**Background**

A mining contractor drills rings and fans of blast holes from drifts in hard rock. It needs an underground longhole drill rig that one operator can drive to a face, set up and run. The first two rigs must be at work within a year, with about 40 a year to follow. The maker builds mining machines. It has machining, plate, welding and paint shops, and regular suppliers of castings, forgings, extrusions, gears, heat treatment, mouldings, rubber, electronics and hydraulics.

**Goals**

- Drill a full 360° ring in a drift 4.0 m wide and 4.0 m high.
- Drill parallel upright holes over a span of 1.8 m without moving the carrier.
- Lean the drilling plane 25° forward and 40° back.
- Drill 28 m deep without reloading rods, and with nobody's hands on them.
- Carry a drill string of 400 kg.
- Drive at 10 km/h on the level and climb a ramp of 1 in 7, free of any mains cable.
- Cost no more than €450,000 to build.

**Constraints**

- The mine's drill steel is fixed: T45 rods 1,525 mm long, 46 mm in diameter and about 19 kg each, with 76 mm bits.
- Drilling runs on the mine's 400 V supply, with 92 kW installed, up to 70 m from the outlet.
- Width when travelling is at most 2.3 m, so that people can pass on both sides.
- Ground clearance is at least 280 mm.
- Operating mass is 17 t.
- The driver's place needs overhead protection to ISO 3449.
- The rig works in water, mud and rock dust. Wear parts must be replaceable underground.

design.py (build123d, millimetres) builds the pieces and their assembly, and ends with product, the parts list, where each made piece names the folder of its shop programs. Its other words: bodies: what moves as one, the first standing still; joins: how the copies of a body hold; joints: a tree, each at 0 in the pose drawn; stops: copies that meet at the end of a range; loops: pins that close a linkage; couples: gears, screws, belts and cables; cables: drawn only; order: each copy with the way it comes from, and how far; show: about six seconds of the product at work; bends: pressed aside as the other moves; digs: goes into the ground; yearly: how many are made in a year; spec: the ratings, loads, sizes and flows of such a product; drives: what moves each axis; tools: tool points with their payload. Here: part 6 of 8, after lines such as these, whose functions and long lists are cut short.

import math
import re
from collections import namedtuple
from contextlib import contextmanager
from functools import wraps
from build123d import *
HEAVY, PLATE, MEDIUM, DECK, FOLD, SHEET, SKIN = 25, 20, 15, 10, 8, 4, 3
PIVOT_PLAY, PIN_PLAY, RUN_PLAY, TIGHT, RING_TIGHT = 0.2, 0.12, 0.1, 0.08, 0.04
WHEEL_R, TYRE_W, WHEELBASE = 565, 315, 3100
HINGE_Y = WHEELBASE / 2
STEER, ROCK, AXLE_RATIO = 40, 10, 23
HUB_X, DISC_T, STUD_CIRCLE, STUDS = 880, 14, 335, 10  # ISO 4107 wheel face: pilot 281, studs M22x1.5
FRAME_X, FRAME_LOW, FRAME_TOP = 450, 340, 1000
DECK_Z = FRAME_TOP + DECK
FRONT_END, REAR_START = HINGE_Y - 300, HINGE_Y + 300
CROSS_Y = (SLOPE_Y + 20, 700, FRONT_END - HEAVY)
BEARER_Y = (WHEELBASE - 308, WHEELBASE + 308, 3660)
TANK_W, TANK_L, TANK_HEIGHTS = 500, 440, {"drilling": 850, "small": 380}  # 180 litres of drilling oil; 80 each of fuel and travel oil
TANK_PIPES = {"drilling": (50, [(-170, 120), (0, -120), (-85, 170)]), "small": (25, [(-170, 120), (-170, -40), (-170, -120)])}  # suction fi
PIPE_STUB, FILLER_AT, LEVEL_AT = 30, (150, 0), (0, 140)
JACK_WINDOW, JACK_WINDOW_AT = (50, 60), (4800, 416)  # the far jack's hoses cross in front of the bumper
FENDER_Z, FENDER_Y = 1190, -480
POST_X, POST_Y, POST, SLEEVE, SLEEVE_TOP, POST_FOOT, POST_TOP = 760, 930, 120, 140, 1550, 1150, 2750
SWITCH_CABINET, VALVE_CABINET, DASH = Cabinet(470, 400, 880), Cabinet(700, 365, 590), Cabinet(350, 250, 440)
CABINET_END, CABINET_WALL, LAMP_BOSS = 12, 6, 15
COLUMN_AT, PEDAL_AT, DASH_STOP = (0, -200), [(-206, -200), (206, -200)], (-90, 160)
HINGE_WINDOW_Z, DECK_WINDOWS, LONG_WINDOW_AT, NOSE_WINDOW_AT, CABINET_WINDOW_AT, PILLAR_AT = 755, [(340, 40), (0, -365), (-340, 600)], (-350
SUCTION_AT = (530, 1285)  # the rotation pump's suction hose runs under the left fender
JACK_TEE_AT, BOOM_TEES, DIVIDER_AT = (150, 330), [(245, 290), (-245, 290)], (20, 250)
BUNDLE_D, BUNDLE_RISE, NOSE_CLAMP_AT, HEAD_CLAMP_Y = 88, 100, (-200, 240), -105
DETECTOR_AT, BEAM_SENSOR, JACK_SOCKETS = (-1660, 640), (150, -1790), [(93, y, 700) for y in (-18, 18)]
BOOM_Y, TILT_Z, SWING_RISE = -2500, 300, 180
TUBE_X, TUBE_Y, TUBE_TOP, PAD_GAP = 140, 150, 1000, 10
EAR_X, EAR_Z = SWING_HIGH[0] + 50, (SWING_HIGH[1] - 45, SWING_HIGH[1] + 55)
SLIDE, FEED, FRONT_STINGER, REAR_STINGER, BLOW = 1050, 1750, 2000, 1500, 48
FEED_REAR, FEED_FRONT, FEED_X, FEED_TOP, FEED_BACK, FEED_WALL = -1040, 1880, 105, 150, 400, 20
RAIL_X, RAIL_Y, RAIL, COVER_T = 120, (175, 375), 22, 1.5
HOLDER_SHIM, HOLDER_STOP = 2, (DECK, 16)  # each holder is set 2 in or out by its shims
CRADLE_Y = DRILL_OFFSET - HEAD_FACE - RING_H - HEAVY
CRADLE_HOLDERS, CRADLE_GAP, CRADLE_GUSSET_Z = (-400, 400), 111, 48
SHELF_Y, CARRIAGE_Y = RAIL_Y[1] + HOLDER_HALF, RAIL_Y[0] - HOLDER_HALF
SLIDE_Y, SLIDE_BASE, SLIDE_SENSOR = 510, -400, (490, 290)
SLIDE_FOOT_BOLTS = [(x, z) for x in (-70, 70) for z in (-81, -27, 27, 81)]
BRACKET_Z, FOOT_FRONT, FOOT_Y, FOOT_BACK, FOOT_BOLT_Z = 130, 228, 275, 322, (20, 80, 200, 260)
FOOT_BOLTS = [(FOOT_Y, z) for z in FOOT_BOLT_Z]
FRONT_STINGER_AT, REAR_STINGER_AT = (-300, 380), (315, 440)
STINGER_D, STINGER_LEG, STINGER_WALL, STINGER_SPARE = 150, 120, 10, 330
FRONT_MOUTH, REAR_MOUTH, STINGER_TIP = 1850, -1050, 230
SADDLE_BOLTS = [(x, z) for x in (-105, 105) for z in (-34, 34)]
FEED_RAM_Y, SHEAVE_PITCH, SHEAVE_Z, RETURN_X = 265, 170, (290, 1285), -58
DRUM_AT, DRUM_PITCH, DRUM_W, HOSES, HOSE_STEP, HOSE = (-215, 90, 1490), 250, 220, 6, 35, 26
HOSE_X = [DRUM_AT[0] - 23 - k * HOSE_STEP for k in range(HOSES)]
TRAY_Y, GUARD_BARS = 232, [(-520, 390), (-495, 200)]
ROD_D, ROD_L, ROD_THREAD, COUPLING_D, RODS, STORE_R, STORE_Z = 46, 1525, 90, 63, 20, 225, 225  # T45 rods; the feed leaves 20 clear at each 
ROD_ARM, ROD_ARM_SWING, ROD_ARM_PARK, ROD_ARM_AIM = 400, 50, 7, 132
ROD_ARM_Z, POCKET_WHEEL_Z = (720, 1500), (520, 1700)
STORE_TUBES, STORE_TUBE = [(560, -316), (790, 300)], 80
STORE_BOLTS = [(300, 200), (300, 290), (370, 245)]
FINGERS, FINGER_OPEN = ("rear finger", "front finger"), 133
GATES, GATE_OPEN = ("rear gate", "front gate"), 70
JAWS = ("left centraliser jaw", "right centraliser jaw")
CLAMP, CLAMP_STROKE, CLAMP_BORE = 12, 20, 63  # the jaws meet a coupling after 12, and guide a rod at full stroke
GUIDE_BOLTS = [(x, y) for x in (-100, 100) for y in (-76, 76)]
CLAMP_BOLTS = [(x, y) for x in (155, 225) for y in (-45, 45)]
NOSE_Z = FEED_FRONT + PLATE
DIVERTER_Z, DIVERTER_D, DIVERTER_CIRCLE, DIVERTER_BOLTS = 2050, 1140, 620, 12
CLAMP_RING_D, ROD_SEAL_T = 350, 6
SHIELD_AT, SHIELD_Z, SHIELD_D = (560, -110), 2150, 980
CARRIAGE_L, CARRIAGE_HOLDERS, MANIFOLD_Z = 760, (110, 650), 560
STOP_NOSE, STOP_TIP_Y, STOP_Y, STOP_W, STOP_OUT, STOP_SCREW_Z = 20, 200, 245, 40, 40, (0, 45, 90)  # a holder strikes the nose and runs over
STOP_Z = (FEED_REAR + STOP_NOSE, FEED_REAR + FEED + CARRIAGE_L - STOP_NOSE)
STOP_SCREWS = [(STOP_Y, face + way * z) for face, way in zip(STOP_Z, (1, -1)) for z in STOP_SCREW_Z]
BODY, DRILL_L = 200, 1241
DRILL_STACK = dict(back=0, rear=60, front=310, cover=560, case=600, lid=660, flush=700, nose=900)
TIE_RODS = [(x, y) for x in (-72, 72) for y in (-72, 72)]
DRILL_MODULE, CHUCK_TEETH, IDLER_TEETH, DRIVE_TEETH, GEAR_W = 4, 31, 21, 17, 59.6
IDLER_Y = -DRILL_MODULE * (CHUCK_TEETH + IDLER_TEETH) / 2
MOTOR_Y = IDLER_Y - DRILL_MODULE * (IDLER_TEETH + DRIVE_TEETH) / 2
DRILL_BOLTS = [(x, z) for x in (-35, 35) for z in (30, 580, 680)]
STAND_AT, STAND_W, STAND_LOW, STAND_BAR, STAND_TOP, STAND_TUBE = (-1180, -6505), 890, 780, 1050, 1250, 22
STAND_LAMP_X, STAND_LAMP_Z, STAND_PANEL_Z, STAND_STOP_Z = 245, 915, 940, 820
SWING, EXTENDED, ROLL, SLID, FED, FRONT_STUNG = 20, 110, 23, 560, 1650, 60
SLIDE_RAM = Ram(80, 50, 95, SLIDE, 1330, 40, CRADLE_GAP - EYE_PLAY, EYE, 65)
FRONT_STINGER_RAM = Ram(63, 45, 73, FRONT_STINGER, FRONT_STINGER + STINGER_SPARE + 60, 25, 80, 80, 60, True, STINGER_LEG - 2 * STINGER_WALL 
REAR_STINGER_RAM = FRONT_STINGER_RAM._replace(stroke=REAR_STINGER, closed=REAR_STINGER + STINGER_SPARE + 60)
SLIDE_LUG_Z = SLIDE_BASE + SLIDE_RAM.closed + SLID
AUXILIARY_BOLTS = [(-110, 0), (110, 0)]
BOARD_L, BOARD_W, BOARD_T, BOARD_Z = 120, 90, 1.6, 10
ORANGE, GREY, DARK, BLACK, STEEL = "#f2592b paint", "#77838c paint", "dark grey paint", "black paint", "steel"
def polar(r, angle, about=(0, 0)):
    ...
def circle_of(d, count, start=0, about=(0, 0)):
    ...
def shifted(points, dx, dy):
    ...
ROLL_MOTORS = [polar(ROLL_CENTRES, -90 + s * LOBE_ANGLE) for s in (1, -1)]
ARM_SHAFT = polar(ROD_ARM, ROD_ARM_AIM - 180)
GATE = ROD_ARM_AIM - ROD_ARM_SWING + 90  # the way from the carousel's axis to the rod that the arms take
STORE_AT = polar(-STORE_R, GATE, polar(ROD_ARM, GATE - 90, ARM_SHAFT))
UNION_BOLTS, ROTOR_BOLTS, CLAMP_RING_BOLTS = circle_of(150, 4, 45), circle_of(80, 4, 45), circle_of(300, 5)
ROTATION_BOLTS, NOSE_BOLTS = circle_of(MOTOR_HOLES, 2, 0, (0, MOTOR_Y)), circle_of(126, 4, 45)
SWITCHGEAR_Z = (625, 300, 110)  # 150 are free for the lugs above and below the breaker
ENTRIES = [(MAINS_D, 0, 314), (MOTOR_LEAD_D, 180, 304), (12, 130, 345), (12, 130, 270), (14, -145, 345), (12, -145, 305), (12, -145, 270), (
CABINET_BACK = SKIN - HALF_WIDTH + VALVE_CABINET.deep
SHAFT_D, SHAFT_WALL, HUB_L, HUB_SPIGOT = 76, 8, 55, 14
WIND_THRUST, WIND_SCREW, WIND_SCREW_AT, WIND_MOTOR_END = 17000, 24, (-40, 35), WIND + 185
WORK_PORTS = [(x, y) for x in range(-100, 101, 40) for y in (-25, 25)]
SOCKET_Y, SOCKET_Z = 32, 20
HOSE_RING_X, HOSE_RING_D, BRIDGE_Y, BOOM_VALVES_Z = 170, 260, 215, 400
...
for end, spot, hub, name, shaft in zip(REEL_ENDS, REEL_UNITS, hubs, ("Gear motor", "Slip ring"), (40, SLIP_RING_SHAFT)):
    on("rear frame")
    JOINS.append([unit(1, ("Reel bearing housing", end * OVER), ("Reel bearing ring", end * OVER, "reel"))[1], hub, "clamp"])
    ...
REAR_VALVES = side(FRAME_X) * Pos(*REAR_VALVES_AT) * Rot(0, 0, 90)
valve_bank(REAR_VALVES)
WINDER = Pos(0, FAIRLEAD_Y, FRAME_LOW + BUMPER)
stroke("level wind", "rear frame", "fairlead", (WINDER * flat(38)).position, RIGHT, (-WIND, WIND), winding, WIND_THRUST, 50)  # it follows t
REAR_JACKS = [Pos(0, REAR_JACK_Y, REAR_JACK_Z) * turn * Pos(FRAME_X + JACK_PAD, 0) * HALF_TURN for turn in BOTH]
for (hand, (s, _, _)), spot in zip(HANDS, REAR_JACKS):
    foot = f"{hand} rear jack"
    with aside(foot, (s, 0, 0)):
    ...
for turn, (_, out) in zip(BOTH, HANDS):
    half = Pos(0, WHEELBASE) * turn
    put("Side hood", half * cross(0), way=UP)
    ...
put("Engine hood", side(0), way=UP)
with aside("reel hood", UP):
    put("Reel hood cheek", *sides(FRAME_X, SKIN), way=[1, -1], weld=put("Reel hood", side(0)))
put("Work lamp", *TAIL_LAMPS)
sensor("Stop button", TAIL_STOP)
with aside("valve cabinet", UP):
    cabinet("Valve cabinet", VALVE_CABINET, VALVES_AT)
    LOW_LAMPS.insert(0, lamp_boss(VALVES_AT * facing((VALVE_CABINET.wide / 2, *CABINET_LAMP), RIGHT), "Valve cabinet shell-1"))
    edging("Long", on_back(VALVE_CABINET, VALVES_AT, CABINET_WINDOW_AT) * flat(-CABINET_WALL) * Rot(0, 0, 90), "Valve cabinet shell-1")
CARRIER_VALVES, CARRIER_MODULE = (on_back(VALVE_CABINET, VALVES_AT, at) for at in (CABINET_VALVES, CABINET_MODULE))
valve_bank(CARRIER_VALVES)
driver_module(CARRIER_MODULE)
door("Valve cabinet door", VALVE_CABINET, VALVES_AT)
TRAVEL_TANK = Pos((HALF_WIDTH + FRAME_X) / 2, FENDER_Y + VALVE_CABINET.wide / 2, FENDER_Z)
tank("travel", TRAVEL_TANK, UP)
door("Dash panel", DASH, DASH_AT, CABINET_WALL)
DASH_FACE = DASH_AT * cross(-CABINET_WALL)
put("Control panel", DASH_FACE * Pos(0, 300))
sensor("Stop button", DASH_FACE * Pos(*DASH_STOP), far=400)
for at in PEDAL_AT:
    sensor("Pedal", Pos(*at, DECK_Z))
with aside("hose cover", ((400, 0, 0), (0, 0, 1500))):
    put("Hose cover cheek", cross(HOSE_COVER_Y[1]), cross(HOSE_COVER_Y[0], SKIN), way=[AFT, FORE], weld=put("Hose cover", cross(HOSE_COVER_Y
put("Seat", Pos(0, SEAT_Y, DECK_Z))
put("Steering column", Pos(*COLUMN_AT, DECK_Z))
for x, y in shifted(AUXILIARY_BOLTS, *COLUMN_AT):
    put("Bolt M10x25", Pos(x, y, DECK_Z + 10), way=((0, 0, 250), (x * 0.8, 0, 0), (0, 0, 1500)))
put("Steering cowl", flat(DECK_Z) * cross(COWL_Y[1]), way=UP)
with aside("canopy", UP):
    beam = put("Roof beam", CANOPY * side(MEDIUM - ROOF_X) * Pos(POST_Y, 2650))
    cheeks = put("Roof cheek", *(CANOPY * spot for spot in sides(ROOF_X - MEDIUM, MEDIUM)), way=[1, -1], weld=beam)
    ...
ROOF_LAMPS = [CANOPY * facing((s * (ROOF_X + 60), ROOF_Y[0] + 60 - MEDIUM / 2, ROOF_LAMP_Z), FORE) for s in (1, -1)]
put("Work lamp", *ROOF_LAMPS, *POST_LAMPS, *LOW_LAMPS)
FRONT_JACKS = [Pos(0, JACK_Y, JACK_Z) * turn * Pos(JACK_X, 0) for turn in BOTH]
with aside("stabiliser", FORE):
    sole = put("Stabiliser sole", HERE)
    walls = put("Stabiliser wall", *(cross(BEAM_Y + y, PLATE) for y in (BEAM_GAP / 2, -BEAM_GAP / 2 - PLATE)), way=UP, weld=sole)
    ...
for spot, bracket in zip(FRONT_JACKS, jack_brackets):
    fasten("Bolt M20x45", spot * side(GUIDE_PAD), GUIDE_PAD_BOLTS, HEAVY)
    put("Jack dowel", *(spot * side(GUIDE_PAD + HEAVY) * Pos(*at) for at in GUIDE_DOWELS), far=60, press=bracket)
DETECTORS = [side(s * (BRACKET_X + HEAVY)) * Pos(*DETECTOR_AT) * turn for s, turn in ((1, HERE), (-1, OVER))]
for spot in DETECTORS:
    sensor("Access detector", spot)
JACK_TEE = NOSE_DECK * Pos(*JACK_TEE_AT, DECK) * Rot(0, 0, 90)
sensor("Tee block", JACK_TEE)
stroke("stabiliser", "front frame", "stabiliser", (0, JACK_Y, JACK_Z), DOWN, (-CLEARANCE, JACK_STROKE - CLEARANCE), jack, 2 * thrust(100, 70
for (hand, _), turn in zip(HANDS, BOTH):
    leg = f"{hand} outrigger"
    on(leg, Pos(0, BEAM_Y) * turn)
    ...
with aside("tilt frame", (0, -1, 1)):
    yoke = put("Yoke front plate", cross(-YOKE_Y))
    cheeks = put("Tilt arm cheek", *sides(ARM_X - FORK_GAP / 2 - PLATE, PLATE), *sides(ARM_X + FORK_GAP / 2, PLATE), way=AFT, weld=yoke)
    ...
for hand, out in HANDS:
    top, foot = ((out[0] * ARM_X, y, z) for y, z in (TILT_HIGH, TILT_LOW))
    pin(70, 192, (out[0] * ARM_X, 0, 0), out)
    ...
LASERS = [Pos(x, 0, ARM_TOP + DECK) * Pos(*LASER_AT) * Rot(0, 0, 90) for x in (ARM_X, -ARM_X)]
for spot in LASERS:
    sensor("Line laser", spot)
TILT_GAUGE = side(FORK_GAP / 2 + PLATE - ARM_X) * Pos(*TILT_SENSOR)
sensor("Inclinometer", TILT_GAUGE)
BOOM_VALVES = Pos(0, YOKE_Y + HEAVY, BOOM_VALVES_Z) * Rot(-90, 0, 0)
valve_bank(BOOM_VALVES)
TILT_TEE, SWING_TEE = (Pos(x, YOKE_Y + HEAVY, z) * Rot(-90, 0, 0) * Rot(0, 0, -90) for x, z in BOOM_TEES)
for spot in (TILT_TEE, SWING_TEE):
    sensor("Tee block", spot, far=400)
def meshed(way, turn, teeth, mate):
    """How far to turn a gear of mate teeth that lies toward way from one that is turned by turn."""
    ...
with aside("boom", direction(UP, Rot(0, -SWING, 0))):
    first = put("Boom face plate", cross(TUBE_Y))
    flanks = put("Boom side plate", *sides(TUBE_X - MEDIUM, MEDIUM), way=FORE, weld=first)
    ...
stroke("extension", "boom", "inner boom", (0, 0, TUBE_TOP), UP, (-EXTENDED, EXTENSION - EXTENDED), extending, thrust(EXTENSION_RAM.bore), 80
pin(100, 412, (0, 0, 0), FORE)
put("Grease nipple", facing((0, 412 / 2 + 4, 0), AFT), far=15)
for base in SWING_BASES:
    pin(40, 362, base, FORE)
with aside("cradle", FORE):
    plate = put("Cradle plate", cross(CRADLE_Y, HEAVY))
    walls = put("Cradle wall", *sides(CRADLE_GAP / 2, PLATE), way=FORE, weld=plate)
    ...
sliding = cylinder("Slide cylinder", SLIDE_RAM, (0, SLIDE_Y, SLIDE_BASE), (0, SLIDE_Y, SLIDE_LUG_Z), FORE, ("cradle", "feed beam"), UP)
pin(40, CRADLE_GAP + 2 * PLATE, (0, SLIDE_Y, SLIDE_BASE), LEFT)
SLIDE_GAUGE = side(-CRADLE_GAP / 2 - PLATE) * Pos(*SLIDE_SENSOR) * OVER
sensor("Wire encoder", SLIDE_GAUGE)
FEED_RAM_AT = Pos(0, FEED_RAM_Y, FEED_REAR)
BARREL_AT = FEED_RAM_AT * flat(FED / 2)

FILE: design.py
with aside("feed", FORE):
    beam = put("Feed beam", HERE)
    for s in (1, -1):
        fasten("Thread insert", side(s * FEED_X), FOOT_BOLTS, 0, under=s < 0)
    fasten("Thread insert", flat(SLIDE_LUG_Z) * cross(FEED_BACK), SLIDE_FOOT_BOLTS, 0, under=True)
    put("Rail cover", *(Pos(0, y, FEED_REAR + z) * turn * Pos(RAIL_X, 0) * Rot(0, 0, -45) for z in (0, COVER_L) for y in RAIL_Y for turn in BOTH), far=FEED_FRONT - FEED_REAR + 10)
    buffers = put("Carriage stop", *(side(s * (FEED_X + STOP_OUT / 2)) * Pos(0, z) * turn * flat(-STOP_OUT / 2) for z, turn in zip(STOP_Z, (HERE, OVER)) for s in (1, -1)), way=[RIGHT, LEFT])
    for s in (1, -1):
        fasten("Screw M10x60", side(s * (FEED_X + STOP_OUT)), STOP_SCREWS, 0, under=s < 0)
    with aside("slide bracket", AFT):
        foot = put("Slide foot", flat(SLIDE_LUG_Z) * cross(FEED_BACK, PLATE))
        put("Fork lug", *(Pos(0, SLIDE_Y, SLIDE_LUG_Z) * side(x) for x in LUGS), way=AFT, weld=foot)
    fasten("Bolt M16x40", flat(SLIDE_LUG_Z) * cross(FEED_BACK), SLIDE_FOOT_BOLTS, -PLATE, under=True)
    with aside("feed tail", DOWN):
        put("Guard hoop", Pos(0, FEED_RAM_Y + 10, FEED_REAR - HEAVY) * OVER, weld=put("Feed tail plate", flat(FEED_REAR - HEAVY)))
        sensor("Wire encoder", Pos(*ENCODER_AT, FEED_REAR))
        tensioner(Pos(0, ROPE_Y[1], FEED_REAR), HEAVY)
    fasten("Bolt M16x50", HERE, END_BOLTS, FEED_REAR - HEAVY, under=True)
    with aside("feed cylinder", UP):
        feeding = unit(1, ("Feed rod", FEED_RAM_AT), ("Feed barrel", BARREL_AT, "feed barrel"))
        for body, x, z, way in (("return sheave", RETURN_X, SHEAVE_Z[0], LEFT), ("pull sheave", 0, SHEAVE_Z[1], UP)):
            on(body, MODULE * BARREL_AT)
            spot = flat(z) * side(x)
            with aside(body, way):
                sheave = put("Pull sheave", spot)
                JOINS.append([unit(1, ("Pull sheave outer ring", spot), ("Pull sheave inner ring", spot, "feed barrel"))[0], sheave, "press"])
            joint(body, "hinge", "feed barrel", body, (x, 0, z), RIGHT)
        on("feed barrel")
        put("Sheave circlip", facing((STUB_END - 0.05, 0, SHEAVE_Z[0]), LEFT), far=15)
        for z in SHOE_Z:
            put("Barrel shoe", flat(z - PLATE), way=AFT)
            fasten("Bolt M10x35", HERE, SHOE_BOLTS, z - PLATE, under=True)
        pin(40, 2 * FORK_X, (0, 0, SHEAVE_Z[1]), RIGHT)
        on("feed barrel", MODULE)
        with aside("hose drum", FORE):
            arm = put("Bridge plate", Pos(DRUM_AT[0] + TUBE_Y, 0, DRUM_AT[2] - sum(EAR_Z) / 2) * cross(FEED_TOP - 5), weld=put("Drum bar", side(FORK_X)))
            put("Fork lug", Pos(*DRUM_AT) * side(PLATE) * Rot(0, 180, 0), way=FORE, weld=arm)
            on("hose drum")
            put("Hose drum", facing(Vector(DRUM_AT) - Vector(0.5, 0, 0), LEFT))
            on("feed barrel")
            pin(40, 241, Vector(DRUM_AT) + Vector(PLATE - 241 / 2, 0, 0), LEFT)
        fasten("Screw M12x40", BARREL_AT * side(FORK_X), DRUM_BAR_BOLTS, HEAVY)
    on("feed beam")
    fasten("Bolt M20x45", FEED_RAM_AT, [(0, 0)], -HEAVY, under=True)
joint("hose drum", "hinge", "feed barrel", "hose drum", Vector(DRUM_AT) - Vector(DRUM_W / 2, 0, 0), RIGHT)
on("cradle")
holders(RAIL_Y[1], CRADLE_HOLDERS, under=False)
on("feed beam")
pin(40, 92, (0, SLIDE_Y, SLIDE_LUG_Z), LEFT)
stroke("slide", "cradle", "feed beam", (0, RAIL_Y[1], 0), UP, (-SLID, SLIDE - SLID), sliding, thrust(SLIDE_RAM.bore, SLIDE_RAM.rod), 100)

# Rear stinger
on("cradle")
REAR_MOUTH_AT = Pos(*REAR_STINGER_AT, REAR_MOUTH) * OVER
LEAN = math.radians(SWING + ROLL)
REAR_STUNG = round(((MODULE * REAR_MOUTH_AT).position.Z - 4 * math.sin(LEAN)) / math.cos(LEAN) - STINGER_TIP - 0.1, 1)  # its point is on the floor
CRADLE_VALVES = Pos(425, 0, -790) * cross(REAR_STINGER_AT[1] - STINGER_D / 2)
with aside("rear stinger", RIGHT):
    tube = put("Rear stinger tube", REAR_MOUTH_AT)
    saddles = put("Stinger saddle", *(Pos(*REAR_STINGER_AT, z - PLATE / 2) for z in CRADLE_HOLDERS), weld=tube)
    put("Saddle foot", *(Pos(REAR_STINGER_AT[0], 0, z) * cross(CRADLE_Y) for z in CRADLE_HOLDERS), way=AFT, weld=saddles)
    put("Valve shelf", CRADLE_VALVES, weld=tube)
    stinger_inside("Rear stinger", REAR_STINGER_RAM, REAR_MOUTH_AT, REAR_STUNG, put("Stinger mouth", REAR_MOUTH_AT, weld=tube))
for z in CRADLE_HOLDERS:
    for x, dz in SADDLE_BOLTS:
        put("Bolt M16x40", cross(CRADLE_Y) * Pos(REAR_STINGER_AT[0] + x, z + dz, PLATE), way=((0, -50, 0), (5, 0, 0), (0, 0, 3 * dz), (0, -1500, 0)))
CRADLE_VALVES = CRADLE_VALVES * flat(DECK) * Rot(0, 0, 90)
valve_bank(CRADLE_VALVES, "Feed valve bank")

# Rock drill on its carriage
on("carriage", DRILL)
STACK = {name: flat(z) for name, z in DRILL_STACK.items()}
ROPE_ENDS = (flat(LUG_Z[0]), Pos(RETURN_X, 0, LUG_Z[1]) * Rot(0, 180, 0))
GEARS_Z = DRILL_STACK["case"] + 0.2
IDLER_TURN = -90 + 180 + (-90 * CHUCK_TEETH + 180) / IDLER_TEETH
DRILL_PORTS = [facing((-BODY / 2, 0, z), LEFT) for z in (RETURN_Z[0], PRESSURE_Z[0], WATER_PORT)] + [facing((0, -BODY / 2, MIST_PORT), FORE)]


def line(body, spot, kind="Drill", seal="Drill seal"):
    """A liner with its seal, pressed into a body of the drill."""
    bush = put(f"{kind} liner", spot, way=-1, press=body)
    put(seal, spot, way=-1)
    return bush


def on_drill(way, z):
    return facing((way[0] * BODY / 2, way[1] * BODY / 2, z), (*way, 0))

with aside("rock drill", FORE):
    put("Back head", STACK["back"])
    put("Back ring", STACK["rear"] * flat(-BACK_PILOT))
    with aside("valve cylinder", UP):
        valve_body = put("Valve cylinder", STACK["rear"])
        line(valve_body, flat(REAR_LINER[0]), "Rear", "Rear seal")
        spool, = unit(UP, ("Distributor", HERE, "distributor"))
        valve_guide = put("Valve guide", HERE)
        put("Port plug", on_drill((1, 0), PRESSURE_Z[0]))
        put("Pilot plug", on_drill((0, 1), PILOT_Z[0]), on_drill((0, -1), DRAIN_Z[0]))
    fasten("Gallery seal", STACK["front"], circle_of(2 * GALLERY_R, 4), -0.75)
    put("Guide seal", STACK["front"] * flat(1.15))
    on("piston")
    piston = put("Percussion piston", HERE)
    on("carriage")
    with aside("percussion cylinder", UP):
        piston_guide = line(put("Percussion cylinder", STACK["front"]), flat(FRONT_LINER[1]) * OVER, "Front")
        put("Port plug", on_drill((0, 1), PILOT_Z[1]))
        put("Pilot plug", on_drill((0, -1), RETURN_Z[1]), on_drill((0, -1), DRAIN_Z[1]), on_drill((1, 0), DAMPER_PORT))
    with aside("damper cup", UP):
        cup = put("Thrust ring", HERE)
        put("Cup seal", *map(flat, CUP_SEALS), way=[-1, 1])
    on("damper")
    with aside("damper", UP):
        damper = put("Damper piston", HERE)
        damper_seal = put("Damper tail seal", flat(DAMPER_SEALS[0]), way=-1)
        put("Guide seal", flat(DAMPER_SEALS[1]))
    put("Thrust bearing", flat(THRUST_Z))
    on("carriage")
    back = put("Gear case back", STACK["case"] * Rot(0, 180, 0), way=UP)
    put("Chuck bush", STACK["case"] * flat(-35), press=back)
    put("Pinion bearing", Pos(0, MOTOR_Y, -PINION_BEARING_W - 0.5) * STACK["case"], press=back)
    put("Idler shaft", *(Pos(*at) * STACK["cover"] for at in ((0, IDLER_Y), *CASE_DOWELS)), press=back)
    put("Gear case", STACK["case"])
    on("chuck")
    with aside("chuck", UP):
        chuck = put("Chuck", STACK["cover"] * flat(2))
        put("Stabiliser sleeve", HERE, way=DOWN)
        put("Chuck washer", STACK["case"] * flat(RUN_PLAY), STACK["lid"] * flat(-CHUCK_WASHER - RUN_PLAY), way=[-1, 1])
    on("idler")
    with aside("idler", UP):
        idler = put("Idler gear", Pos(0, IDLER_Y, GEARS_Z) * Rot(0, 0, IDLER_TURN))
        put("Idler bearing", *(Pos(0, IDLER_Y, GEARS_Z + 4 + k * IDLER_BEARING_W) for k in range(3)), press=idler)
    on("rotation motor")
    turn = Pos(0, MOTOR_Y) * meshed(-90, IDLER_TURN, IDLER_TEETH, DRIVE_TEETH)
    drive_gear = put("Drive gear", turn * flat(GEARS_Z - PINION_NECK))
    on("carriage")
    rotating = unit(((0, 0, -100), (0, -400, 0)), ("Rotation motor case", Pos(0, MOTOR_Y) * STACK["cover"]), ("Rotation motor shaft", turn * STACK["cover"], "rotation motor"))
    fasten("Screw M12x40", STACK["cover"], ROTATION_BOLTS, -15, under=True)
    with aside("gear case front", UP):
        lid = put("Gear case front", STACK["flush"] * Rot(0, 180, 0))
        put("Chuck bush", STACK["lid"] * flat(10), press=lid)
        put("Pinion bearing", Pos(0, MOTOR_Y, 0.5) * STACK["lid"], way=-1, press=lid)
    fasten("Tie rod", STACK["nose"], TIE_RODS, 25, far=1300)
    fasten("Nut M20", HERE, TIE_RODS, 0, under=True)
    on("chuck")
    shank = put("Shank adapter", HERE)  # it is changed with the hammer shut
    on("carriage")
    with aside("flushing housing", UP):
        body = put("Flushing housing", STACK["flush"])
        put("Pilot plug", on_drill((0, -1), DRILL_STACK["nose"] - LEAK_OFF))
        with aside("flushing head", UP):
            head = put("Flushing head", flat(HEAD_SEAT), press=body)
            put("Drill seal", flat(WATER_PORT - 25), snap=head)
            put("Drill seal", flat(HEAD_SEAT + 7.5) * OVER, flat(WATER_PORT + 25) * OVER, way=[1, -1])
        line(body, STACK["nose"] * OVER)
    put("Drill nose", STACK["nose"])
    fasten("Screw M12x40", STACK["nose"], NOSE_BOLTS, 15)
    fasten("Nut M20", STACK["nose"], TIE_RODS, 0)
    put("Accumulator", *(on_drill(*each) for each in ACCUMULATORS))
    put("Hose adaptor", *DRILL_PORTS)
    with aside("carriage", DOWN):
        plate = put("Carriage plate", cross(CARRIAGE_Y))
        put("Rope lug", *(Pos(0, CARRIAGE_Y + LUG_H / 2) * spot for spot in ROPE_ENDS), way=AFT, weld=plate)
        put("Hose manifold", flat(MANIFOLD_Z), way=FORE, weld=plate)
        holder_stops(CARRIAGE_Y + HOLDER_STOP[1] / 2, CARRIAGE_HOLDERS, plate)
    fasten("Bolt M16x40", cross(CARRIAGE_Y), DRILL_BOLTS, 0, under=True)
    put("Rope terminal", *(Pos(0, ROPE_Y[0]) * spot for spot in ROPE_ENDS))
shoes = holders(RAIL_Y[0], CARRIAGE_HOLDERS, under=True)
joint("feed", "slide", "feed beam", "carriage", (0, RAIL_Y[0], CARRIAGE_L / 2), UP, (-FED, FEED - FED))
joint("feed barrel", "slide", "feed beam", "feed barrel", (0, FEED_RAM_Y, 0), UP, (-FED / 2, (FEED - FED) / 2))
COUPLES.append({"follows": "feed barrel", "drive": "feed", "ratio": 0.5, "cable": True})  # ropes and hoses also turn the sheaves and the drum
STOPS.extend({"joint": "feed", "at": end, "between": [shoe, buffer]} for end, shoe, buffer in zip((-FED, FEED - FED), shoes[::2], buffers[::2]))
drive("feed", feeding, 31000, 31000, 300)  # it pulls back with 15 kN
joint("percussion", "slide", "carriage", "piston", (0, 0, 300), UP, (-BLOW, 0))
STOPS.extend({"joint": "percussion", "at": end, "between": [piston, other]} for end, other in ((-BLOW, "Back head-1"), (0, shank)))
drive("percussion", (piston_guide, piston), 14000, 14000, 11000, brake=False)  # 200 bar on the 702 mm2 by which the steps differ
joint("distributor", "slide", "carriage", "distributor", (0, 0, PILOT_Z[0] + 10), UP, (0, SPOOL_TRAVEL), holds_by="load")
STOPS.extend({"joint": "distributor", "at": end, "between": [spool, other]} for end, other in ((0, valve_body), (SPOOL_TRAVEL, valve_guide)))
joint("damper", "slide", "carriage", "damper", (0, 0, THRUST_Z), UP, (-RECOIL, 0), holds_by=[damper_seal, cup])
STOPS.extend({"joint": "damper", "at": end, "between": [damper, other]} for end, other in ((-RECOIL, cup), (0, back)))
joint("rotation", "hinge", "carriage", "chuck", (0, 0, GEARS_Z), UP)
joint("idler", "hinge", "carriage", "idler", (0, IDLER_Y, GEARS_Z + 30), UP)
joint("rotation motor", "hinge", "carriage", "rotation motor", (0, MOTOR_Y, GEARS_Z - PINION_NECK / 2), UP)
COUPLES.append({"follows": "idler", "drive": "rotation", "ratio": -CHUCK_TEETH / IDLER_TEETH, "between": [idler, chuck]})
COUPLES.append({"follows": "rotation motor", "drive": "idler", "ratio": -IDLER_TEETH / DRIVE_TEETH, "between": [drive_gear, idler]})
drive("rotation", rotating, 1095, 1110, 1080, brake=False)

# Hose tray with the front stinger
on("feed beam", MODULE)
FRONT_MOUTH_AT = Pos(*FRONT_STINGER_AT, FRONT_MOUTH)
VALVE_SHELF = cross(TRAY_Y + SHEET)
with aside("hose tray", ((-2, 0, 0), (0, 28, 0), (-1500, 0, 0))):
    tube = put("Front stinger tube", FRONT_MOUTH_AT)
    bulkhead = put("Hose bulkhead", flat(BRACKET_Z), weld=tube)
    stays = put("Tray stay", flat(900), flat(1700), weld=tube)
    gussets(-1, FOOT_BACK - MEDIUM / 2, (bulkhead, put("Bracket foot", side(-FEED_X - PLATE), weld=bulkhead)))
    tray = put("Hose tray", flat(STORE_REAR), way=FORE, weld=tuple(stays))
    put("Guard bar", Pos(*GUARD_BARS[0], STORE_REAR), weld=bulkhead)
    put("Hose rail", Pos(*GUARD_BARS[1], STORE_REAR), weld=bulkhead)
    put("Guard hoop", Pos(TRAY_HOOP_X, 0, TRAY_HOOP_Z) * cross(TRAY_Y - 40), weld=tray)
    shelf = put("Feed valve shelf", VALVE_SHELF * flat(-DECK), way=DOWN, weld=bulkhead)
    EYE_CLAMP = Plane((BUNDLE_EYE[0] + BUNDLE_RISE, TRAY_Y + SHEET + DECK + 60, BUNDLE_EYE[1]), x_dir=FORE, z_dir=LEFT).location
    put("Bundle clamp", EYE_CLAMP, way=AFT, weld=shelf)
    stinger_inside("Front stinger", FRONT_STINGER_RAM, FRONT_MOUTH_AT, FRONT_STUNG, put("Stinger mouth", FRONT_MOUTH_AT, weld=tube))
    edging("Eye", VALVE_SHELF * Pos(*BUNDLE_EYE, -DECK), shelf)
fasten("Bolt M16x40", side(-FEED_X), FOOT_BOLTS, -PLATE, under=True)
DRILL_VALVES, MODULE_DRIVER, ROLL_GAUGE = VALVE_SHELF * Pos(*FEED_VALVES) * Rot(0, 0, 90), VALVE_SHELF * Pos(*FEED_MODULE), VALVE_SHELF * Pos(*FEED_SENSOR)
valve_bank(DRILL_VALVES, "Feed valve bank")
driver_module(MODULE_DRIVER)
sensor("Inclinometer", ROLL_GAUGE)


def store_shaft(at):
    shaft = put("Store shaft", Pos(*at, STORE_SHAFT_Z))
    hub = put("Shaft hub", Pos(*at, STORE_SHAFT_Z - HUB_L), way=DOWN, weld=shaft)
    put("Shaft stub", Pos(*at, STUB_Z), weld=shaft)
    return shaft, hub


# Rod store
on("feed beam")
STORE_FACE = STORE_TUBES[0][1] - STORE_TUBE / 2
with aside("rod store", RIGHT):
    with aside("store frame", UP):
        plate = put("Store rear plate", flat(BRACKET_Z))
        foot = put("Bracket foot", side(FEED_X), way=LEFT, weld=plate)
        for y in (FOOT_FRONT + MEDIUM / 2, FOOT_BACK - MEDIUM / 2):
            gussets(1, y, (plate, foot))
        tubes = put("Store tube", *(Pos(*at, STORE_REAR) for at in STORE_TUBES), weld=plate)
        put("Store ring", *map(flat, STORE_RING_Z), weld=tuple(tubes))
        put("Store tube end", *(Pos(*at, NOSE_Z - PLATE) for at in STORE_TUBES), weld=tubes)
        put("Arm guard", *(flat(z - 140) for z in ROD_ARM_Z), way=FORE, weld=tubes[0])
        put("Valve shelf", cross(STORE_FACE) * Pos(*STORE_VALVES), weld=tubes[0])
        ARM_STOP = Pos(*ARM_SHAFT, ARM_STOP_Z) * Rot(0, 0, ARM_STOP_ANGLE)
        tip = ARM_STOP * Pos(ARM_STOP_R, 0) * cross(STOP_LEVER_HALF) * Rot(0, 180, 0)
        put("Store tube end", tip * flat(12), way=UP, weld=plate)
        put("Nut M16", tip * flat(12 + PLATE), far=20)
        stop_screw = put("Bolt M16x50", tip * flat(50), far=60)
    STORE_SHELF = cross(STORE_FACE - DECK) * Pos(*STORE_VALVES)
    HANDLER_VALVES = STORE_SHELF * Rot(0, 0, 90)
    valve_bank(HANDLER_VALVES)
    CAROUSEL, ARMS = Pos(*STORE_AT) * Rot(0, 0, GATE), Pos(*ARM_SHAFT) * Rot(0, 0, GATE - 90 + ROD_ARM_PARK)
    on("carousel")
    with aside("carousel", UP):
        shaft, _ = store_shaft(STORE_AT)
        put("Pocket spider", *(CAROUSEL * flat(z) for z in POCKET_WHEEL_Z), weld=shaft)
        wheels = put("Pocket wheel", CAROUSEL * flat(POCKET_WHEEL_Z[0] - PLATE), CAROUSEL * flat(POCKET_WHEEL_Z[1] + DECK), way=[DOWN, UP])
        for spot in (CAROUSEL * flat(POCKET_WHEEL_Z[0] - PLATE) * OVER, CAROUSEL * flat(POCKET_WHEEL_Z[1] + DECK + PLATE)):
            put("Clamp ring", spot)
            fasten("Bolt M10x35", spot, CLAMP_RING_BOLTS, SHEET)
        put("Rod tray", CAROUSEL * flat(STORE_Z - FOLD), CAROUSEL * flat(STORE_Z + ROD_L + ROD_THREAD + 4), way=[DOWN, UP], weld=shaft)  # the front one holds the rods for down holes
        for k in range(RODS):
            pocket = CAROUSEL * Rot(0, 0, 360 * k / RODS)
            put("Stored rod", pocket * Pos(STORE_R, 0, STORE_Z), way=tuple(direction(RIGHT, pocket)), press=tuple(wheels))  # clipped by the rubber
    on("rod arms")
    with aside("rod arms", ((-60, 60, 0), (-600, 0, 0))):
        shaft, hub = store_shaft(ARM_SHAFT)
        put("Rod arm", *(ARMS * flat(z) for z in ROD_ARM_Z), weld=shaft)
        lever = put("Stop lever", ARM_STOP * Rot(0, 0, ROD_ARM_PARK - ROD_ARM_SWING) * flat(-PLATE / 2), way=-1, weld=hub)
        STOPS.append({"joint": "rod arms", "at": ROD_ARM_SWING - ROD_ARM_PARK, "between": [lever, stop_screw]})
        for finger, z in zip(FINGERS, ROD_ARM_Z):
            on("rod arms", MODULE * ARMS * flat(z))
            put("Gripper die", facing((DIE_SEAT, 0, PLATE / 2), RIGHT), far=20)
            gripping = unit(-1, ("Gripper case", HERE), ("Gripper shaft", Pos(*FINGER_AT), finger))
            fasten("Bolt M10x25", HERE, GRIPPER_BOLTS, -12, under=True)
            on(finger)
            put("Gripper finger", Pos(*FINGER_AT, FINGER_Z))
            retain(25, Pos(*FINGER_AT, FINGER_Z + FINGER_T))
            joint(finger, "hinge", "rod arms", finger, (*FINGER_AT, 0), UP, (-2, FINGER_OPEN), after={"feed": -FED})
            drive(finger, gripping, 180, 180, 180)
    GATE_DRIVES = [CAROUSEL * Pos(*GATE_PIVOT, z) * Rot(0, 0, GATE_TURN) for z in STORE_RING_Z]
    GATE_WAY = (*polar(400, -GATE_TURN), 0)
    for gate, spot in zip(GATES, GATE_DRIVES):
        on("feed beam", MODULE * spot)
        case, shaft = Pos(*FINGER_AT).inverse(), Rot(0, 0, -GATE_TURN)
        gating = unit(((0, 0, -60), GATE_WAY), ("Gripper case", case), ("Gripper shaft", shaft, gate))
        fasten("Bolt M10x25", case, GRIPPER_BOLTS, -12, under=True)
        on(gate)
        put("Gate flap", shaft * flat(FINGER_Z), far=60)
        retain(25, flat(FINGER_Z + FINGER_T))
        joint(gate, "hinge", "feed beam", gate, (0, 0, 0), DOWN, (0, GATE_OPEN), after={"feed": -FED})
        drive(gate, gating, 180, 180, 180)
    on("feed beam", MODULE)
    for body, at, span, speed, more in (("carousel", STORE_AT, None, 30, {}), ("rod arms", ARM_SHAFT, (-ROD_ARM_PARK, ROD_ARM_SWING - ROD_ARM_PARK), 40, {"after": {"feed": -FED, **dict.fromkeys(FINGERS, FINGER_OPEN), **dict.fromkeys(GATES, GATE_OPEN)}})):
        drive(body, gear_motor("Gear motor", Pos(*at, BRACKET_Z), body), 900, 1100, speed)
        joint(body, "hinge", "feed beam", body, (*at, BRACKET_Z), UP, span, **more)
        on(body)
        put("Stub shim", Pos(*at, STUB_Z + 20))
        on("feed beam")
for y, z in FOOT_BOLTS:
    put("Bolt M16x40", side(FEED_X + PLATE) * Pos(y, z), way=((100, 0, 0), (0, 0, math.copysign(1200, z - BRACKET_Z))))

# Nose: centraliser, cuttings diverter and the store's shield
with aside("nose", UP):
    put("Centraliser guard", flat(NOSE_Z), weld=put("Feed nose plate", flat(FEED_FRONT)))
    tensioner(Pos(RETURN_X, ROPE_Y[1], FEED_FRONT) * OVER, PLATE)
    DIVIDER = Pos(*DIVIDER_AT, NOSE_Z) * Rot(0, 0, 90)
    sensor("Flow divider", DIVIDER)
    for jaw, turn in zip(JAWS, BOTH):
        on(jaw, MODULE * flat(NOSE_Z) * turn)
        with aside(jaw, UP):
            clamping = unit(1, ("Clamp body", HERE, "feed beam"), ("Clamp piston", HERE))
            put("Centraliser jaw", flat(0.3), way=LEFT)
        on("feed beam")
        fasten("Holder bolt", HERE, CLAMP_BOLTS, CLAMP_H, far=110)
        stroke(jaw, "feed beam", jaw, (JAW_BACK, 0, CLAMP_H / 2), LEFT, (0, CLAMP_STROKE), clamping, thrust(CLAMP_BORE), 30, after={"feed": -FED / 2})
fasten("Bolt M16x50", HERE, END_BOLTS, NOSE_Z)
with aside("store front", UP):
    plate = put("Store front plate", flat(NOSE_Z))
    put("Store tube end", Pos(*SHIELD_AT, SHIELD_Z - PLATE), weld=put("Shield post", Pos(*SHIELD_AT, NOSE_Z + PLATE), weld=plate))
    put("Stub bush", *(Pos(*at, NOSE_Z) * OVER for at in (STORE_AT, ARM_SHAFT)), press=plate)
fasten("Bolt M16x40", HERE, STORE_BOLTS + STORE_TUBES, NOSE_Z + PLATE)
put("Jaw guide", *(Pos(0, y, NOSE_Z) for y in (-76, 76)))
with aside("diverter hub", UP):
    neck = put("Diverter neck", flat(NOSE_Z + JAW_H + PLATE), weld=put("Centraliser cover", flat(NOSE_Z + JAW_H)))
    put("Diverter plate", flat(DIVERTER_Z), weld=neck)
fasten("Bolt M16x100", HERE, GUIDE_BOLTS, FEED_FRONT, under=True)
put("Diverter", flat(DIVERTER_Z + DECK))
put("Diverter clamp", flat(DIVERTER_Z + 2 * DECK))
fasten("Bolt M10x25", HERE, circle_of(DIVERTER_CIRCLE, DIVERTER_BOLTS), DIVERTER_Z + 2 * DECK + SHEET)
ROD_SEAL = flat(DIVERTER_Z + 2 * DECK + SHEET)
rod_seal = put("Rod seal", ROD_SEAL)
put("Clamp ring", ROD_SEAL * flat(ROD_SEAL_T))
fasten("Bolt M10x35", ROD_SEAL, CLAMP_RING_BOLTS, ROD_SEAL_T + SHEET)
SHIELD = Pos(*SHIELD_AT, SHIELD_Z + DECK)
put("Shield flange", SHIELD * flat(-DECK))
fasten("Bolt M16x40", SHIELD, [(0, 0)], 0)
put("Store shield", SHIELD)
put("Clamp ring", SHIELD * flat(DECK))
fasten("Bolt M10x25", SHIELD, CLAMP_RING_BOLTS, DECK + SHEET)
on("chuck", DRILL)
STRING = [put("Drill rod", flat(DRILL_L - ROD_THREAD)), put("Drill bit", flat(DRILL_L - ROD_THREAD + ROD_L))]

# Wheels
for end, y, base, parts in (("front", 0, "front frame", front_axle), ("rear", WHEELBASE, "rear axle", rear_axle)):
    for (hand, out), hub in zip(HANDS, parts[2:]):
        wheel, spot = f"{end} {hand} wheel", facing((0, y, WHEEL_R), out) * flat(HUB_X)
        on(wheel, HERE)
        unit(1, ("Wheel rim", spot), ("Tyre", spot))
        fasten("Wheel nut", spot, circle_of(STUD_CIRCLE, STUDS), DISC_T)
        joint(wheel, "hinge", base, wheel, (out[0] * 700, y, WHEEL_R), RIGHT)
        COUPLES.append({"follows": wheel, "drive": "travel" if end == "rear" else "front shaft", "ratio": 1 / AXLE_RATIO, "between": [hub, parts[1]], "unit": True})

on("front frame", STAND)
with aside("stand", UP):
    head = put("Stand head", flat(STAND_HEAD_Z))
    LEGS = [Rot(0, 0, a) for a in (50, 170, 290)]
    put("Tapped boss", *(turn * Pos(STAND_LEG.path[-1][0], 0) for turn in LEGS), way=DOWN, weld=put("Stand leg", *LEGS, way=DOWN, weld=head))
    put("Cable hook", Rot(0, 0, -20), way=DOWN, weld=head)
    hoop = put("Stand frame", HERE, weld=head)
    bar = put("Stand bar", flat(STAND_BAR) * side((STAND_TUBE - STAND_W) / 2), way=UP, weld=hoop)
    put("Panel plate", cross(STAND_TUBE / 2, CABINET_WALL), way=AFT, weld=(hoop, bar))
    hoods = put("Lamp hood", *(side(s * STAND_LAMP_X) for s in (1, -1)), way=FORE, weld=bar)
    STAND_LAMPS = [lamp_boss(Pos(s * STAND_LAMP_X, 30, STAND_LAMP_Z + 70) * Rot(0, 180, 0), hood) for s, hood in zip((1, -1), hoods)]
    put("Flood lamp", *STAND_LAMPS, way=((0, 0, -15), (0, 400, 0)))
    STAND_FACE = cross(STAND_TUBE / 2)
    put("Control panel", STAND_FACE * Pos(0, STAND_PANEL_Z))
    fasten("Screw M6x12", STAND_FACE * Pos(0, STAND_PANEL_Z), AUXILIARY_BOLTS, 6)
    sensor("Stop button", STAND_FACE * Pos(0, STAND_STOP_Z))


# ---------------------------------------------------------------- Hoses, ropes and cables

CABLES = []
RUBBER, GUARD, BLUE, YELLOW, EARTH = "black rubber", "dark grey plastic", "#2478c8 plastic", "#e0b020 plastic", "#8cb820 plastic"
FRAMES = {"tilt frame": TILT_FRAME, "boom": OUTER, "inner boom": INNER, "carriage": DRILL, **dict.fromkeys(("cradle", "feed beam", "feed barrel", "rod arms"), MODULE)}


def corners_of(d, route):
    """A route lists ports and corners; a body's name or a frame holds for the corners that follow it."""
    corners, body, frame = [], None, HERE
    for item in route:
        if isinstance(item, Port):
            ends = [(item.body, item.at + item.out * far) for far in sorted({0, item.lead, item.lead + item.reach * d})]
            corners += ends[::-1] if corners else ends
            body, frame = item.body, FRAMES.get(item.body, HERE)
        elif isinstance(item, str):
            body, frame = item, FRAMES.get(item, HERE)
        elif isinstance(item, Location):
            frame = item
        else:
            corners.append((body, Vector(point(item, frame))))
    return corners


def rounded(d, *route):
    """Each corner is rounded as widely as its neighbours allow."""
    bodies, points = zip(*corners_of(d, route))
    spans = [b - a for a, b in zip(points, points[1:])]
    ways = [span.normalized() for span in spans]
    tangents = [0, *((a - b).length / (a + b).length for a, b in zip(ways, ways[1:])), 0]
    through = [(bodies[0], points[0], ways[0])]
    for k in range(1, len(spans)):
        if tangents[k] < 0.001 and bodies[k] != bodies[k - 1]:
            through.append((bodies[k], points[k], ways[k]))
        elif tangents[k] >= 0.001:
            back = 0.99 * tangents[k] * min(spans[j].length / (tangents[j] + tangents[j + 1]) for j in (k - 1, k))
            if (points[k] - ways[k - 1] * back - through[-1][1]).length > d:
                through.append((bodies[k - 1 + (bodies[k] == "feed barrel")], points[k] - ways[k - 1] * back, ways[k - 1]))
            through.append((bodies[k], points[k] + ways[k] * back, ways[k]))
    through[len(through) - ((points[-1] - through[-1][1]).length < d):] = [(bodies[-1], points[-1], ways[-1])]
    return through


def lay(d, finish, through):
    CABLES.append({"d": d, "finish": finish, "through": [[body, point(p, HERE), direction(way, HERE)] for body, p, way in through]})


def cable(d, finish, *route):
    """Along frames and booms it is tied to its neighbours; at a joint it hangs free."""
    lay(d, finish, rounded(d, *route))


def in_bundle(x, z):
    """The line of one place in the bundle's section."""
    shift, last, through = Vector(x, 0, z), BUNDLE[0][2], []
    for body, p, way in BUNDLE:
        shift, last = shift - (last + way) * (shift.dot(way) / (1 + last.dot(way))), way
        through.append((body, p + shift, way))
    return through


def wound_on(through, radius, pitch):
    """The line of a spiral guard, a point for each third of a turn."""
    bodies, points, ways = zip(*through)
    core = Edge.make_spline(list(points), tangents=list(ways))
    count, out, turns = round(3 * core.length / pitch), Vector(AFT), []
    for k in range(count + 1):
        middle, way = core.position_at(k / count), core.tangent_at(k / count)
        out = (out - way * out.dot(way)).normalized().rotate(Axis((0, 0, 0), way), 120)
        body = min(zip(bodies, points), key=lambda each: (each[1] - middle).length)[0]
        turns.append((body, middle + out * radius, way * pitch + way.cross(out) * (2 * math.pi * radius)))
    return turns


def bundled(d, finish, seat, before, after):
    """One length of hose: up to the bundle, along it, and on from its end."""
    through = in_bundle(*seat)
    (carrier, start, way), end = through[0], through[-1]
    lay(d, finish, rounded(d, *before, Port(carrier, start, -way, 0))[:-1] + through + rounded(d, Port(*end, 0), *after)[1:])


def through_clamp(body, spot):
    return body, spot, (-56, 0, BUNDLE_RISE), (35, 0, BUNDLE_RISE), HERE


def alongside(route, shift):
    """The route of a hose that lies beside another in one sleeve."""
    bodies, points = zip(*corners_of(0, route))
    ways, shift, beside = [(b - a).normalized() for a, b in zip(points, points[1:])], Vector(shift), []
    for body, p, a, b in zip(bodies, points, ways[:1] + ways, ways + ways[-1:]):
        shift -= a * (shift.dot(a + b) / a.dot(a + b))
        beside += [body, point(p + shift, FRAMES.get(body, HERE).inverse())]
    return beside


def round_wheel(x, y0, y1, z):
    """Half a turn round a sheave or the drum, whose crown lies at z."""
    return "feed barrel", (x, y0, z), (x, y1, z)


def through_hinge(column, row):
    """From the rear frame forward through the steering axis, with a sag."""
    x, z = 42 * column, 760 + 46 * row
    return (x, REAR_START + 60, z), (x, REAR_START - 60, z), (x, HINGE_Y, z - 60), "front frame", (x, FRONT_END + 60, z), (x, FRONT_END - HEAVY, z), (x, FRONT_END - 110, z)


Bank = namedtuple("Bank", "work inlet outlet bus")


def bank(body, frame, bus=1):
    ends = ([port(body, frame, (s * 123, y, 50), (s, 0, 0)) for y in (-24, 24)] for s in (-1, 1))
    return Bank([port(body, frame, (*at, 98), UP) for at in WORK_PORTS], *ends, [port(body, frame, (x, bus * 105, 45), (0, bus, 0)) for x in (-100, 100, -20, 20)])


def row(body, frame, out, *mouths, lead=0):
    return [port(body, frame, at, out, lead) for at in mouths]


def wide(end):
    """For a stiff high-pressure hose, which bends at four diameters' radius or more."""
    return end._replace(reach=4.6)


def sockets(body, frame):
    return [port(body, frame, (0, s * SOCKET_Y, SOCKET_Z), (0, s, 0)) for s in (-1, 1)]


def glands(body, frame):
    """The cable runs through the gland to the terminals at the board's edge."""
    return [port(body, frame, (0, s * BOARD_W / 2, 24), (0, s, 0), 45) for s in (-1, 1)]


def lamp_leads(body, frame):
    return row(body, Pos(*point((0, 0, 50), frame)), DOWN, (-8, 0, -54), (8, 0, -54))


def motor_ports(body, frame):
    return row(body, frame, FORE, (-15, -55, -182), (15, -55, -182))


def encoder(body, frame):
    return row(body, frame, DOWN, (-20, 0, -232), (20, 0, -232))


def tees(body, frame):
    """For each of two lines: the inlet, then both outlets."""
    return [[port(body, frame, (20, 0, z), RIGHT), port(body, frame, (0, -22, z), FORE), port(body, frame, (0, 22, z), AFT)] for z in (26, 54)]


def lug(body, stud, way):
    """A cable's lug under the bolt of an earth stud."""
    return port(body, Pos(*point((0, 0, 10), EARTHS[stud])), Vector(way) * 11, way)


def panel_leads(frame):
    return row("front frame", frame, DOWN, *((x, y, 0) for y in (-32, 0, 32) for x in range(-60, 61, 30)), lead=6)

CARRIER_BANK, REAR_BANK, BOOM_BANK = bank("front frame", CARRIER_VALVES), bank("rear frame", REAR_VALVES, -1), bank("tilt frame", TILT_FRAME * BOOM_VALVES, -1)
DRILL_BANK, HANDLER_BANK, CRADLE_BANK = bank("feed beam", MODULE * DRILL_VALVES), bank("feed beam", MODULE * HANDLER_VALVES, -1), bank("cradle", MODULE * CRADLE_VALVES, -1)
CARRIER_DRIVER, FEED_DRIVER = glands("front frame", CARRIER_MODULE), glands("feed beam", MODULE * MODULE_DRIVER)
DASH_LEADS, STAND_LEADS = panel_leads(DASH_FACE * Pos(0, 300)), panel_leads(STAND * STAND_FACE * Pos(0, STAND_PANEL_Z))
BREAKER, STARTER, CHARGER = (on_back(SWITCH_CABINET, SWITCH_AT, (0, z)) for z in SWITCHGEAR_Z)
PACK = POWER_DECK * flat(HEAVY)
PUMPS = row("rear frame", PACK, AFT, (405, 110, 200), (330, 110, 320), (250, 110, 200))  # suction, drilling, boom
ROTATION_PUMP = [port("rear frame", PACK, (SUCTION_AT[0], 80, SUCTION_AT[1] - FRAME_TOP - HEAVY), AFT), port("rear frame", PACK, (640, 80, 215), (-1, 2, -1))]  # suction, and pressure on an elbow flange
TRAVEL_LOOP = [port("rear frame", ENGINE, (50 * s, -540, 150), (s, 0, -1)) for s in (1, -1)]  # elbow flanges, as on the motor
TRAVEL_PUMP = row("rear frame", ENGINE, LEFT, (-105, -520, 200), (-105, -440, 300), (-105, -450, 190), (-105, -510, 300))  # suction, steering, case in and out
TRAVEL_MOTOR = [*(port("rear frame", DROP_BOX, (70 * s, -420, 240), (4 * s, 0, 1)) for s in (1, -1)), port("rear frame", DROP_BOX, (0, -420, 310), UP)]  # the loop, and the case drain
TRAVEL_COOLER = [port("rear frame", HERE, (310 * out[0], BEARER_Y[2], 1080), out) for out in (LEFT, RIGHT)]
SET_UP_PUMP = row("rear frame", ENGINE, UP, (0, -495, 460), (0, -430, 460))
SHUTTLE_PORTS = row("rear frame", SHUTTLE, UP, (55, 0, 70), (0, 0, 70), (-55, 0, 70))  # from power pack and engine, to the carrier bank
FLUSH_PORTS = [*row("rear frame", FLUSH_VALVE, UP, (-15, 0, 70), (-60, 0, 70), (50, 0, 130)), port("rear frame", FLUSH_VALVE, (85, 0, 40), RIGHT)]  # in, out, solenoid, bypass
WINDER_PORTS = row("rear frame", WINDER, RIGHT, *((WIND_MOTOR_END, *at) for at in shifted([(0, -16), (0, 16), (20, 0)], *WIND_SCREW_AT)))
JACK_LINES, JAW_LINES = tees("front frame", JACK_TEE), tees("feed beam", MODULE * DIVIDER)
TILT_LINES, SWING_LINES = (tees("tilt frame", TILT_FRAME * spot) for spot in (TILT_TEE, SWING_TEE))
FILTER = row("rear frame", SHELVES[0], LEFT, (-70, -78, 115), (-70, -78, 55))
WATER_PUMP = row("rear frame", SHELVES[1], LEFT, (-65, 150, 115), (-65, 90, 115), (-90, -70, 115))
COOLER = row("rear frame", SHELVES[2], LEFT, (-75, -90, 105), (-75, -30, 105), (-90, -172, 105), (-90, 172, 105))  # oil from drill and boom, water in and out
LUBRICATOR = row("rear frame", SHELVES[3], RIGHT, (85, -70, 120), (85, 70, 120), (85, 0, 60))
BATTERIES = [row("rear frame", shelf, RIGHT, (-41, -120, 200), (-41, 120, 200), lead=120) for shelf in SHELVES[4:]]
FUEL_TANK, DRILLING_TANK, TRAVEL_OIL = (row(body, spot * flat(2 * FOLD + TANK_HEIGHTS[kind]), UP, *((*at, PIPE_STUB) for at in TANK_PIPES[kind][1])) for body, spot, kind in (
    ("rear frame", PODS["right", 0], "small"), ("rear frame", PODS["left", 1], "drilling"), ("front frame", TRAVEL_TANK, "small")))
COLUMN = row("front frame", Pos(*COLUMN_AT, DECK_Z), FORE, *((x, -65, z) for z in (75, 140) for x in (-40, 0, 40)))
JACKS = [row(body, spot, DOWN, (-18, y, z), (18, y, z)) for body, spots, y, z in (("front frame", FRONT_JACKS, 113, 680), ("rear frame", REAR_JACKS, 93, 700)) for spot in spots]
ROLL_PORTS = [row("inner boom", HEAD * Pos(*at), AFT, *((x, 62, z) for x in (-16, 16) for z in (-258, -286))) for at in ROLL_MOTORS]
UNION_IN = row("inner boom", HEAD * flat(HEAVY), DOWN, (-30, 0, -340), (30, 0, -340), (0, -30, -340))
UNION_OUT = row("cradle", MODULE, FORE, *((0, CRADLE_Y + HEAVY, z) for z in (-15, 15, 0)))
REEL_MOTOR, CAROUSEL_MOTOR, ARM_MOTOR = motor_ports("rear frame", REEL_UNITS[0]), *(motor_ports("feed beam", MODULE * Pos(*at, BRACKET_Z)) for at in (STORE_AT, ARM_SHAFT))
REEL_BUS, CAROUSEL_BUS, ARM_BUS = encoder("rear frame", REEL_UNITS[0]), *(encoder("feed beam", MODULE * Pos(*at, BRACKET_Z)) for at in (STORE_AT, ARM_SHAFT))
SLIDE_PORTS = [each._replace(out=Vector(direction((3, -2, 0), MODULE))) for each in PORTS["Slide cylinder barrel-1"]]  # elbow fittings
SLIDE_BUS = sockets("cradle", MODULE * SLIDE_GAUGE)
FEED_PORTS = [port("feed beam", MODULE * FEED_RAM_AT, (s * 16, 16, 70), (s, 1, 0)) for s in (1, -1)]
CLAMP_PORTS = [row("feed beam", MODULE * flat(NOSE_Z) * turn, UP, (190, -20, CLAMP_H), (190, 20, CLAMP_H)) for turn in BOTH]
FINGER_PORTS = [row("rod arms", MODULE * ARMS * Pos(*FINGER_AT, z), LEFT, (-30, 0, -45), (-30, 0, -70), lead=290) for z in ROD_ARM_Z]  # the hoses follow the arm to its shaft
GATE_PORTS = [row("feed beam", MODULE * spot, LEFT, (-30, 0, -45), (-30, 0, -70)) for spot in GATE_DRIVES]
DRILL_INLETS = [port("carriage", DRILL * spot, (0, 0, 30), UP) for spot in DRILL_PORTS]
WATER_INLET = DRILL_INLETS[2]._replace(out=Vector(direction((-1, -1, 0), DRILL)))  # an elbow fitting keeps the hose off the drum
ROTATION_PORTS = row("carriage", DRILL * Pos(0, MOTOR_Y) * STACK["cover"], LEFT, (-50, 16, -172), (-50, -18, -172))
TILT_BUS, ROLL_BUS, DEPTH_BUS = sockets("tilt frame", TILT_FRAME * TILT_GAUGE), sockets("feed beam", MODULE * ROLL_GAUGE), sockets("feed beam", MODULE * Pos(*ENCODER_AT, FEED_REAR))
LASER_BUS, BOOM_BUS = [sockets("tilt frame", TILT_FRAME * spot) for spot in LASERS], [sockets("boom", OUTER * spot) for spot in BOOM_GAUGES]
DETECTOR_BUS = [sockets("front frame", spot) for spot in DETECTORS]
JACK_BUS, BEAM_BUS = row("front frame", FRONT_JACKS[0], RIGHT, *JACK_SOCKETS, lead=14), sockets("stabiliser", BEAM_GAUGE)  # the beam ties both front jacks together, so only the left one's stroke is read; its M12 sockets lie flush in the guide tube
LEVEL_LEADS = sockets("rear frame", PODS["left", 1] * Pos(*LEVEL_AT, 2 * FOLD + TANK_HEIGHTS["drilling"]))
BRAKES = [port(body, HERE, (x, y, WHEEL_R + 190), UP) for body, x, y in (("rear axle", 25, WHEELBASE), ("rear axle", -25, WHEELBASE), ("front frame", 60, 0))]
ROOF_LEADS, POST_LEADS, LOW_LEADS = ([lamp_leads("front frame", spot) for spot in spots] for spots in (ROOF_LAMPS, POST_LAMPS, LOW_LAMPS))
TAIL_LEADS = [lamp_leads("rear frame", spot) for spot in TAIL_LAMPS]
PEDALS = [row("front frame", Pos(*at, DECK_Z), FORE, (-20, -100, 52), (20, -100, 52)) for at in PEDAL_AT]


def over_drum(k):
    """Along the tray, round the drum and back to the carriage's manifold: compact DN16 hose, rated for a bend radius of 100."""
    x, low, high = HOSE_X[k], DRUM_AT[1] + DRUM_PITCH / 2, DRUM_AT[1] - DRUM_PITCH / 2
    return (x, low, TRAY_START), *round_wheel(x, low, high, DRUM_AT[2] + DRUM_PITCH / 2), "carriage", (x, high, MANIFOLD_Z), (x, high, MANIFOLD_Z - 90)


def through_entry(k):
    """Up and out of the switch cabinet."""
    return SWITCH_AT, *((*ENTRIES[k][1:], SWITCH_CABINET.high + z) for z in (-70, -CABINET_END, 20, 80)), "rear frame"


def under_cover(lane, layer):
    """Out of the valve cabinet and down through the deck, behind the hose cover."""
    x, y, z = LONG_WINDOW_AT[0] - 40 + 40 * layer, LONG_WINDOW_AT[1] - 120 + 40 * lane, FENDER_Z + 75 + 40 * layer
    return (CABINET_BACK - 25, y, z), (x - 55, y, z), (x, y, z - 55), (x, y, FRAME_TOP - 10)


def to_stabiliser(x):
    return (x, -1450, 600), (x, -1780, 600), "stabiliser", (x, -1740, 250), (x, -1900, 250)


def before_bumper(rise):
    """Through both side plates, in the bumper's shelter and below the trailing cable."""
    y, z = JACK_WINDOW_AT
    return [(x, y + back, z + rise) for x, back in ((520, 36), (450, 10), (380, 0), (-380, 0), (-445, 10))]


def to_boom(x):
    return (x, -1300, 730), (x, -1520, 600), (x, -1880, 600), "stabiliser", (x, -1880, 270), (x, -2080, 270), "tilt frame", (x, 420, 200)


def up_the_boom(x):
    """A hanging loop behind the tilt frame, which pays out through its hose ring."""
    return [(HOSE_RING_X + x, y, z) for y, z in ((450, 330), (470, 60), (680, 60), (560, 1060), (BRIDGE_Y, 1060))]


def up_the_post(s):
    return (s * POST_X - 40 * s, POST_Y + 80, POST_FOOT), (s * POST_X - 40 * s, POST_Y + 72, POST_TOP - 300)


def behind_feed(z):
    return (-130, FEED_BACK + 22, z), (130, FEED_BACK + 22, z)


def round_store(k):
    """Clear of the gate: back through the store's rear plate, and in a hanging bundle round its edge."""
    x, y = STORE_WINDOW[0] - 40 + 20 * (k % 3), STORE_WINDOW[1] + 15 - 30 * (k // 3)
    return (x, y, STORE_REAR + 15), (x, y, 30 + 20 * (k // 3)), (x + 110, -250, 10 + 20 * (k // 3))


TRAY_START, STINGER_LEAD = 400, 130
FLOOR_RUN = ("front frame", (-600, 700, 830), (-1000, 700, 830), (-1500, 300, 9), (-2300, -600, 9), (-3100, -3000, 9), (-2600, -5100, 9), (-1560, -5100, 9), (-400, -4900, 9), (400, -5900, 9), (700, -6900, 9), (-300, -6900, 9))
# The module's bundle is held by three clamps only, and hangs free between them.
#   Nose to boom head: 3.6 m. Tilt 30, swing 38 and full extension together take 3.25 m.
#   Boom head to the feed's eye: 4.3 m. A half turn of the roll, either way round the head and at any slide, takes 3.7 m.
TO_HEAD = ((-200, -1560, 640), (-200, -1990, 640), "tilt frame", HERE, (-120, -1840, 1250), (-60, -2080, 1660), "inner boom", HERE, (1160, -2080, 1660), INNER * HEAD_CLAMP, (-620, 0, BUNDLE_RISE))
ROLL_LOOP = (INNER * HEAD_CLAMP, (260, 0, BUNDLE_RISE), HERE, (-40, -2340, 1880), (-130, -2440, 1420), (-520, -2790, 1410), (-550, -2780, 770), (-1120, -2750, 770), (-1075, -2700, 1280), "feed beam", MODULE * EYE_CLAMP, (-520, 0, BUNDLE_RISE))
BUNDLE = rounded(BUNDLE_D, "front frame", (-200, CROSS_Y[1] + 45, 765), (-200, CROSS_Y[0] + 60, 765), (-200, -850, 765), NOSE_CLAMP, (-310, 0, BUNDLE_RISE), *through_clamp("front frame", NOSE_CLAMP),
                 *TO_HEAD, *through_clamp("inner boom", INNER * HEAD_CLAMP), *ROLL_LOOP, *through_clamp("feed beam", MODULE * EYE_CLAMP))
GUARDED = [(body, p, way) for body, p, way in BUNDLE if p.Y < BOOM_Y and p.Z < 1450]  # the part of the roll loop that can rub on tilt frame and floor
COIL = [(x, -42 - 19 * (k + n / 6), z) for k in range(4) for n, (x, z) in enumerate(((70, 190), (150, 430), (70, 665), (-70, 665), (-150, 430), (-70, 190)))]

# Feed ropes, and the wires of the three encoders
cable(ROPE_D, STEEL, "feed beam", (0, ROPE_Y[1], FEED_REAR + 110), *round_wheel(0, *ROPE_Y[::-1], FEED_REAR + FED / 2 + SHEAVE_Z[1] + SHEAVE_PITCH / 2), "carriage", (0, ROPE_Y[0], LUG_Z[0] + 55))
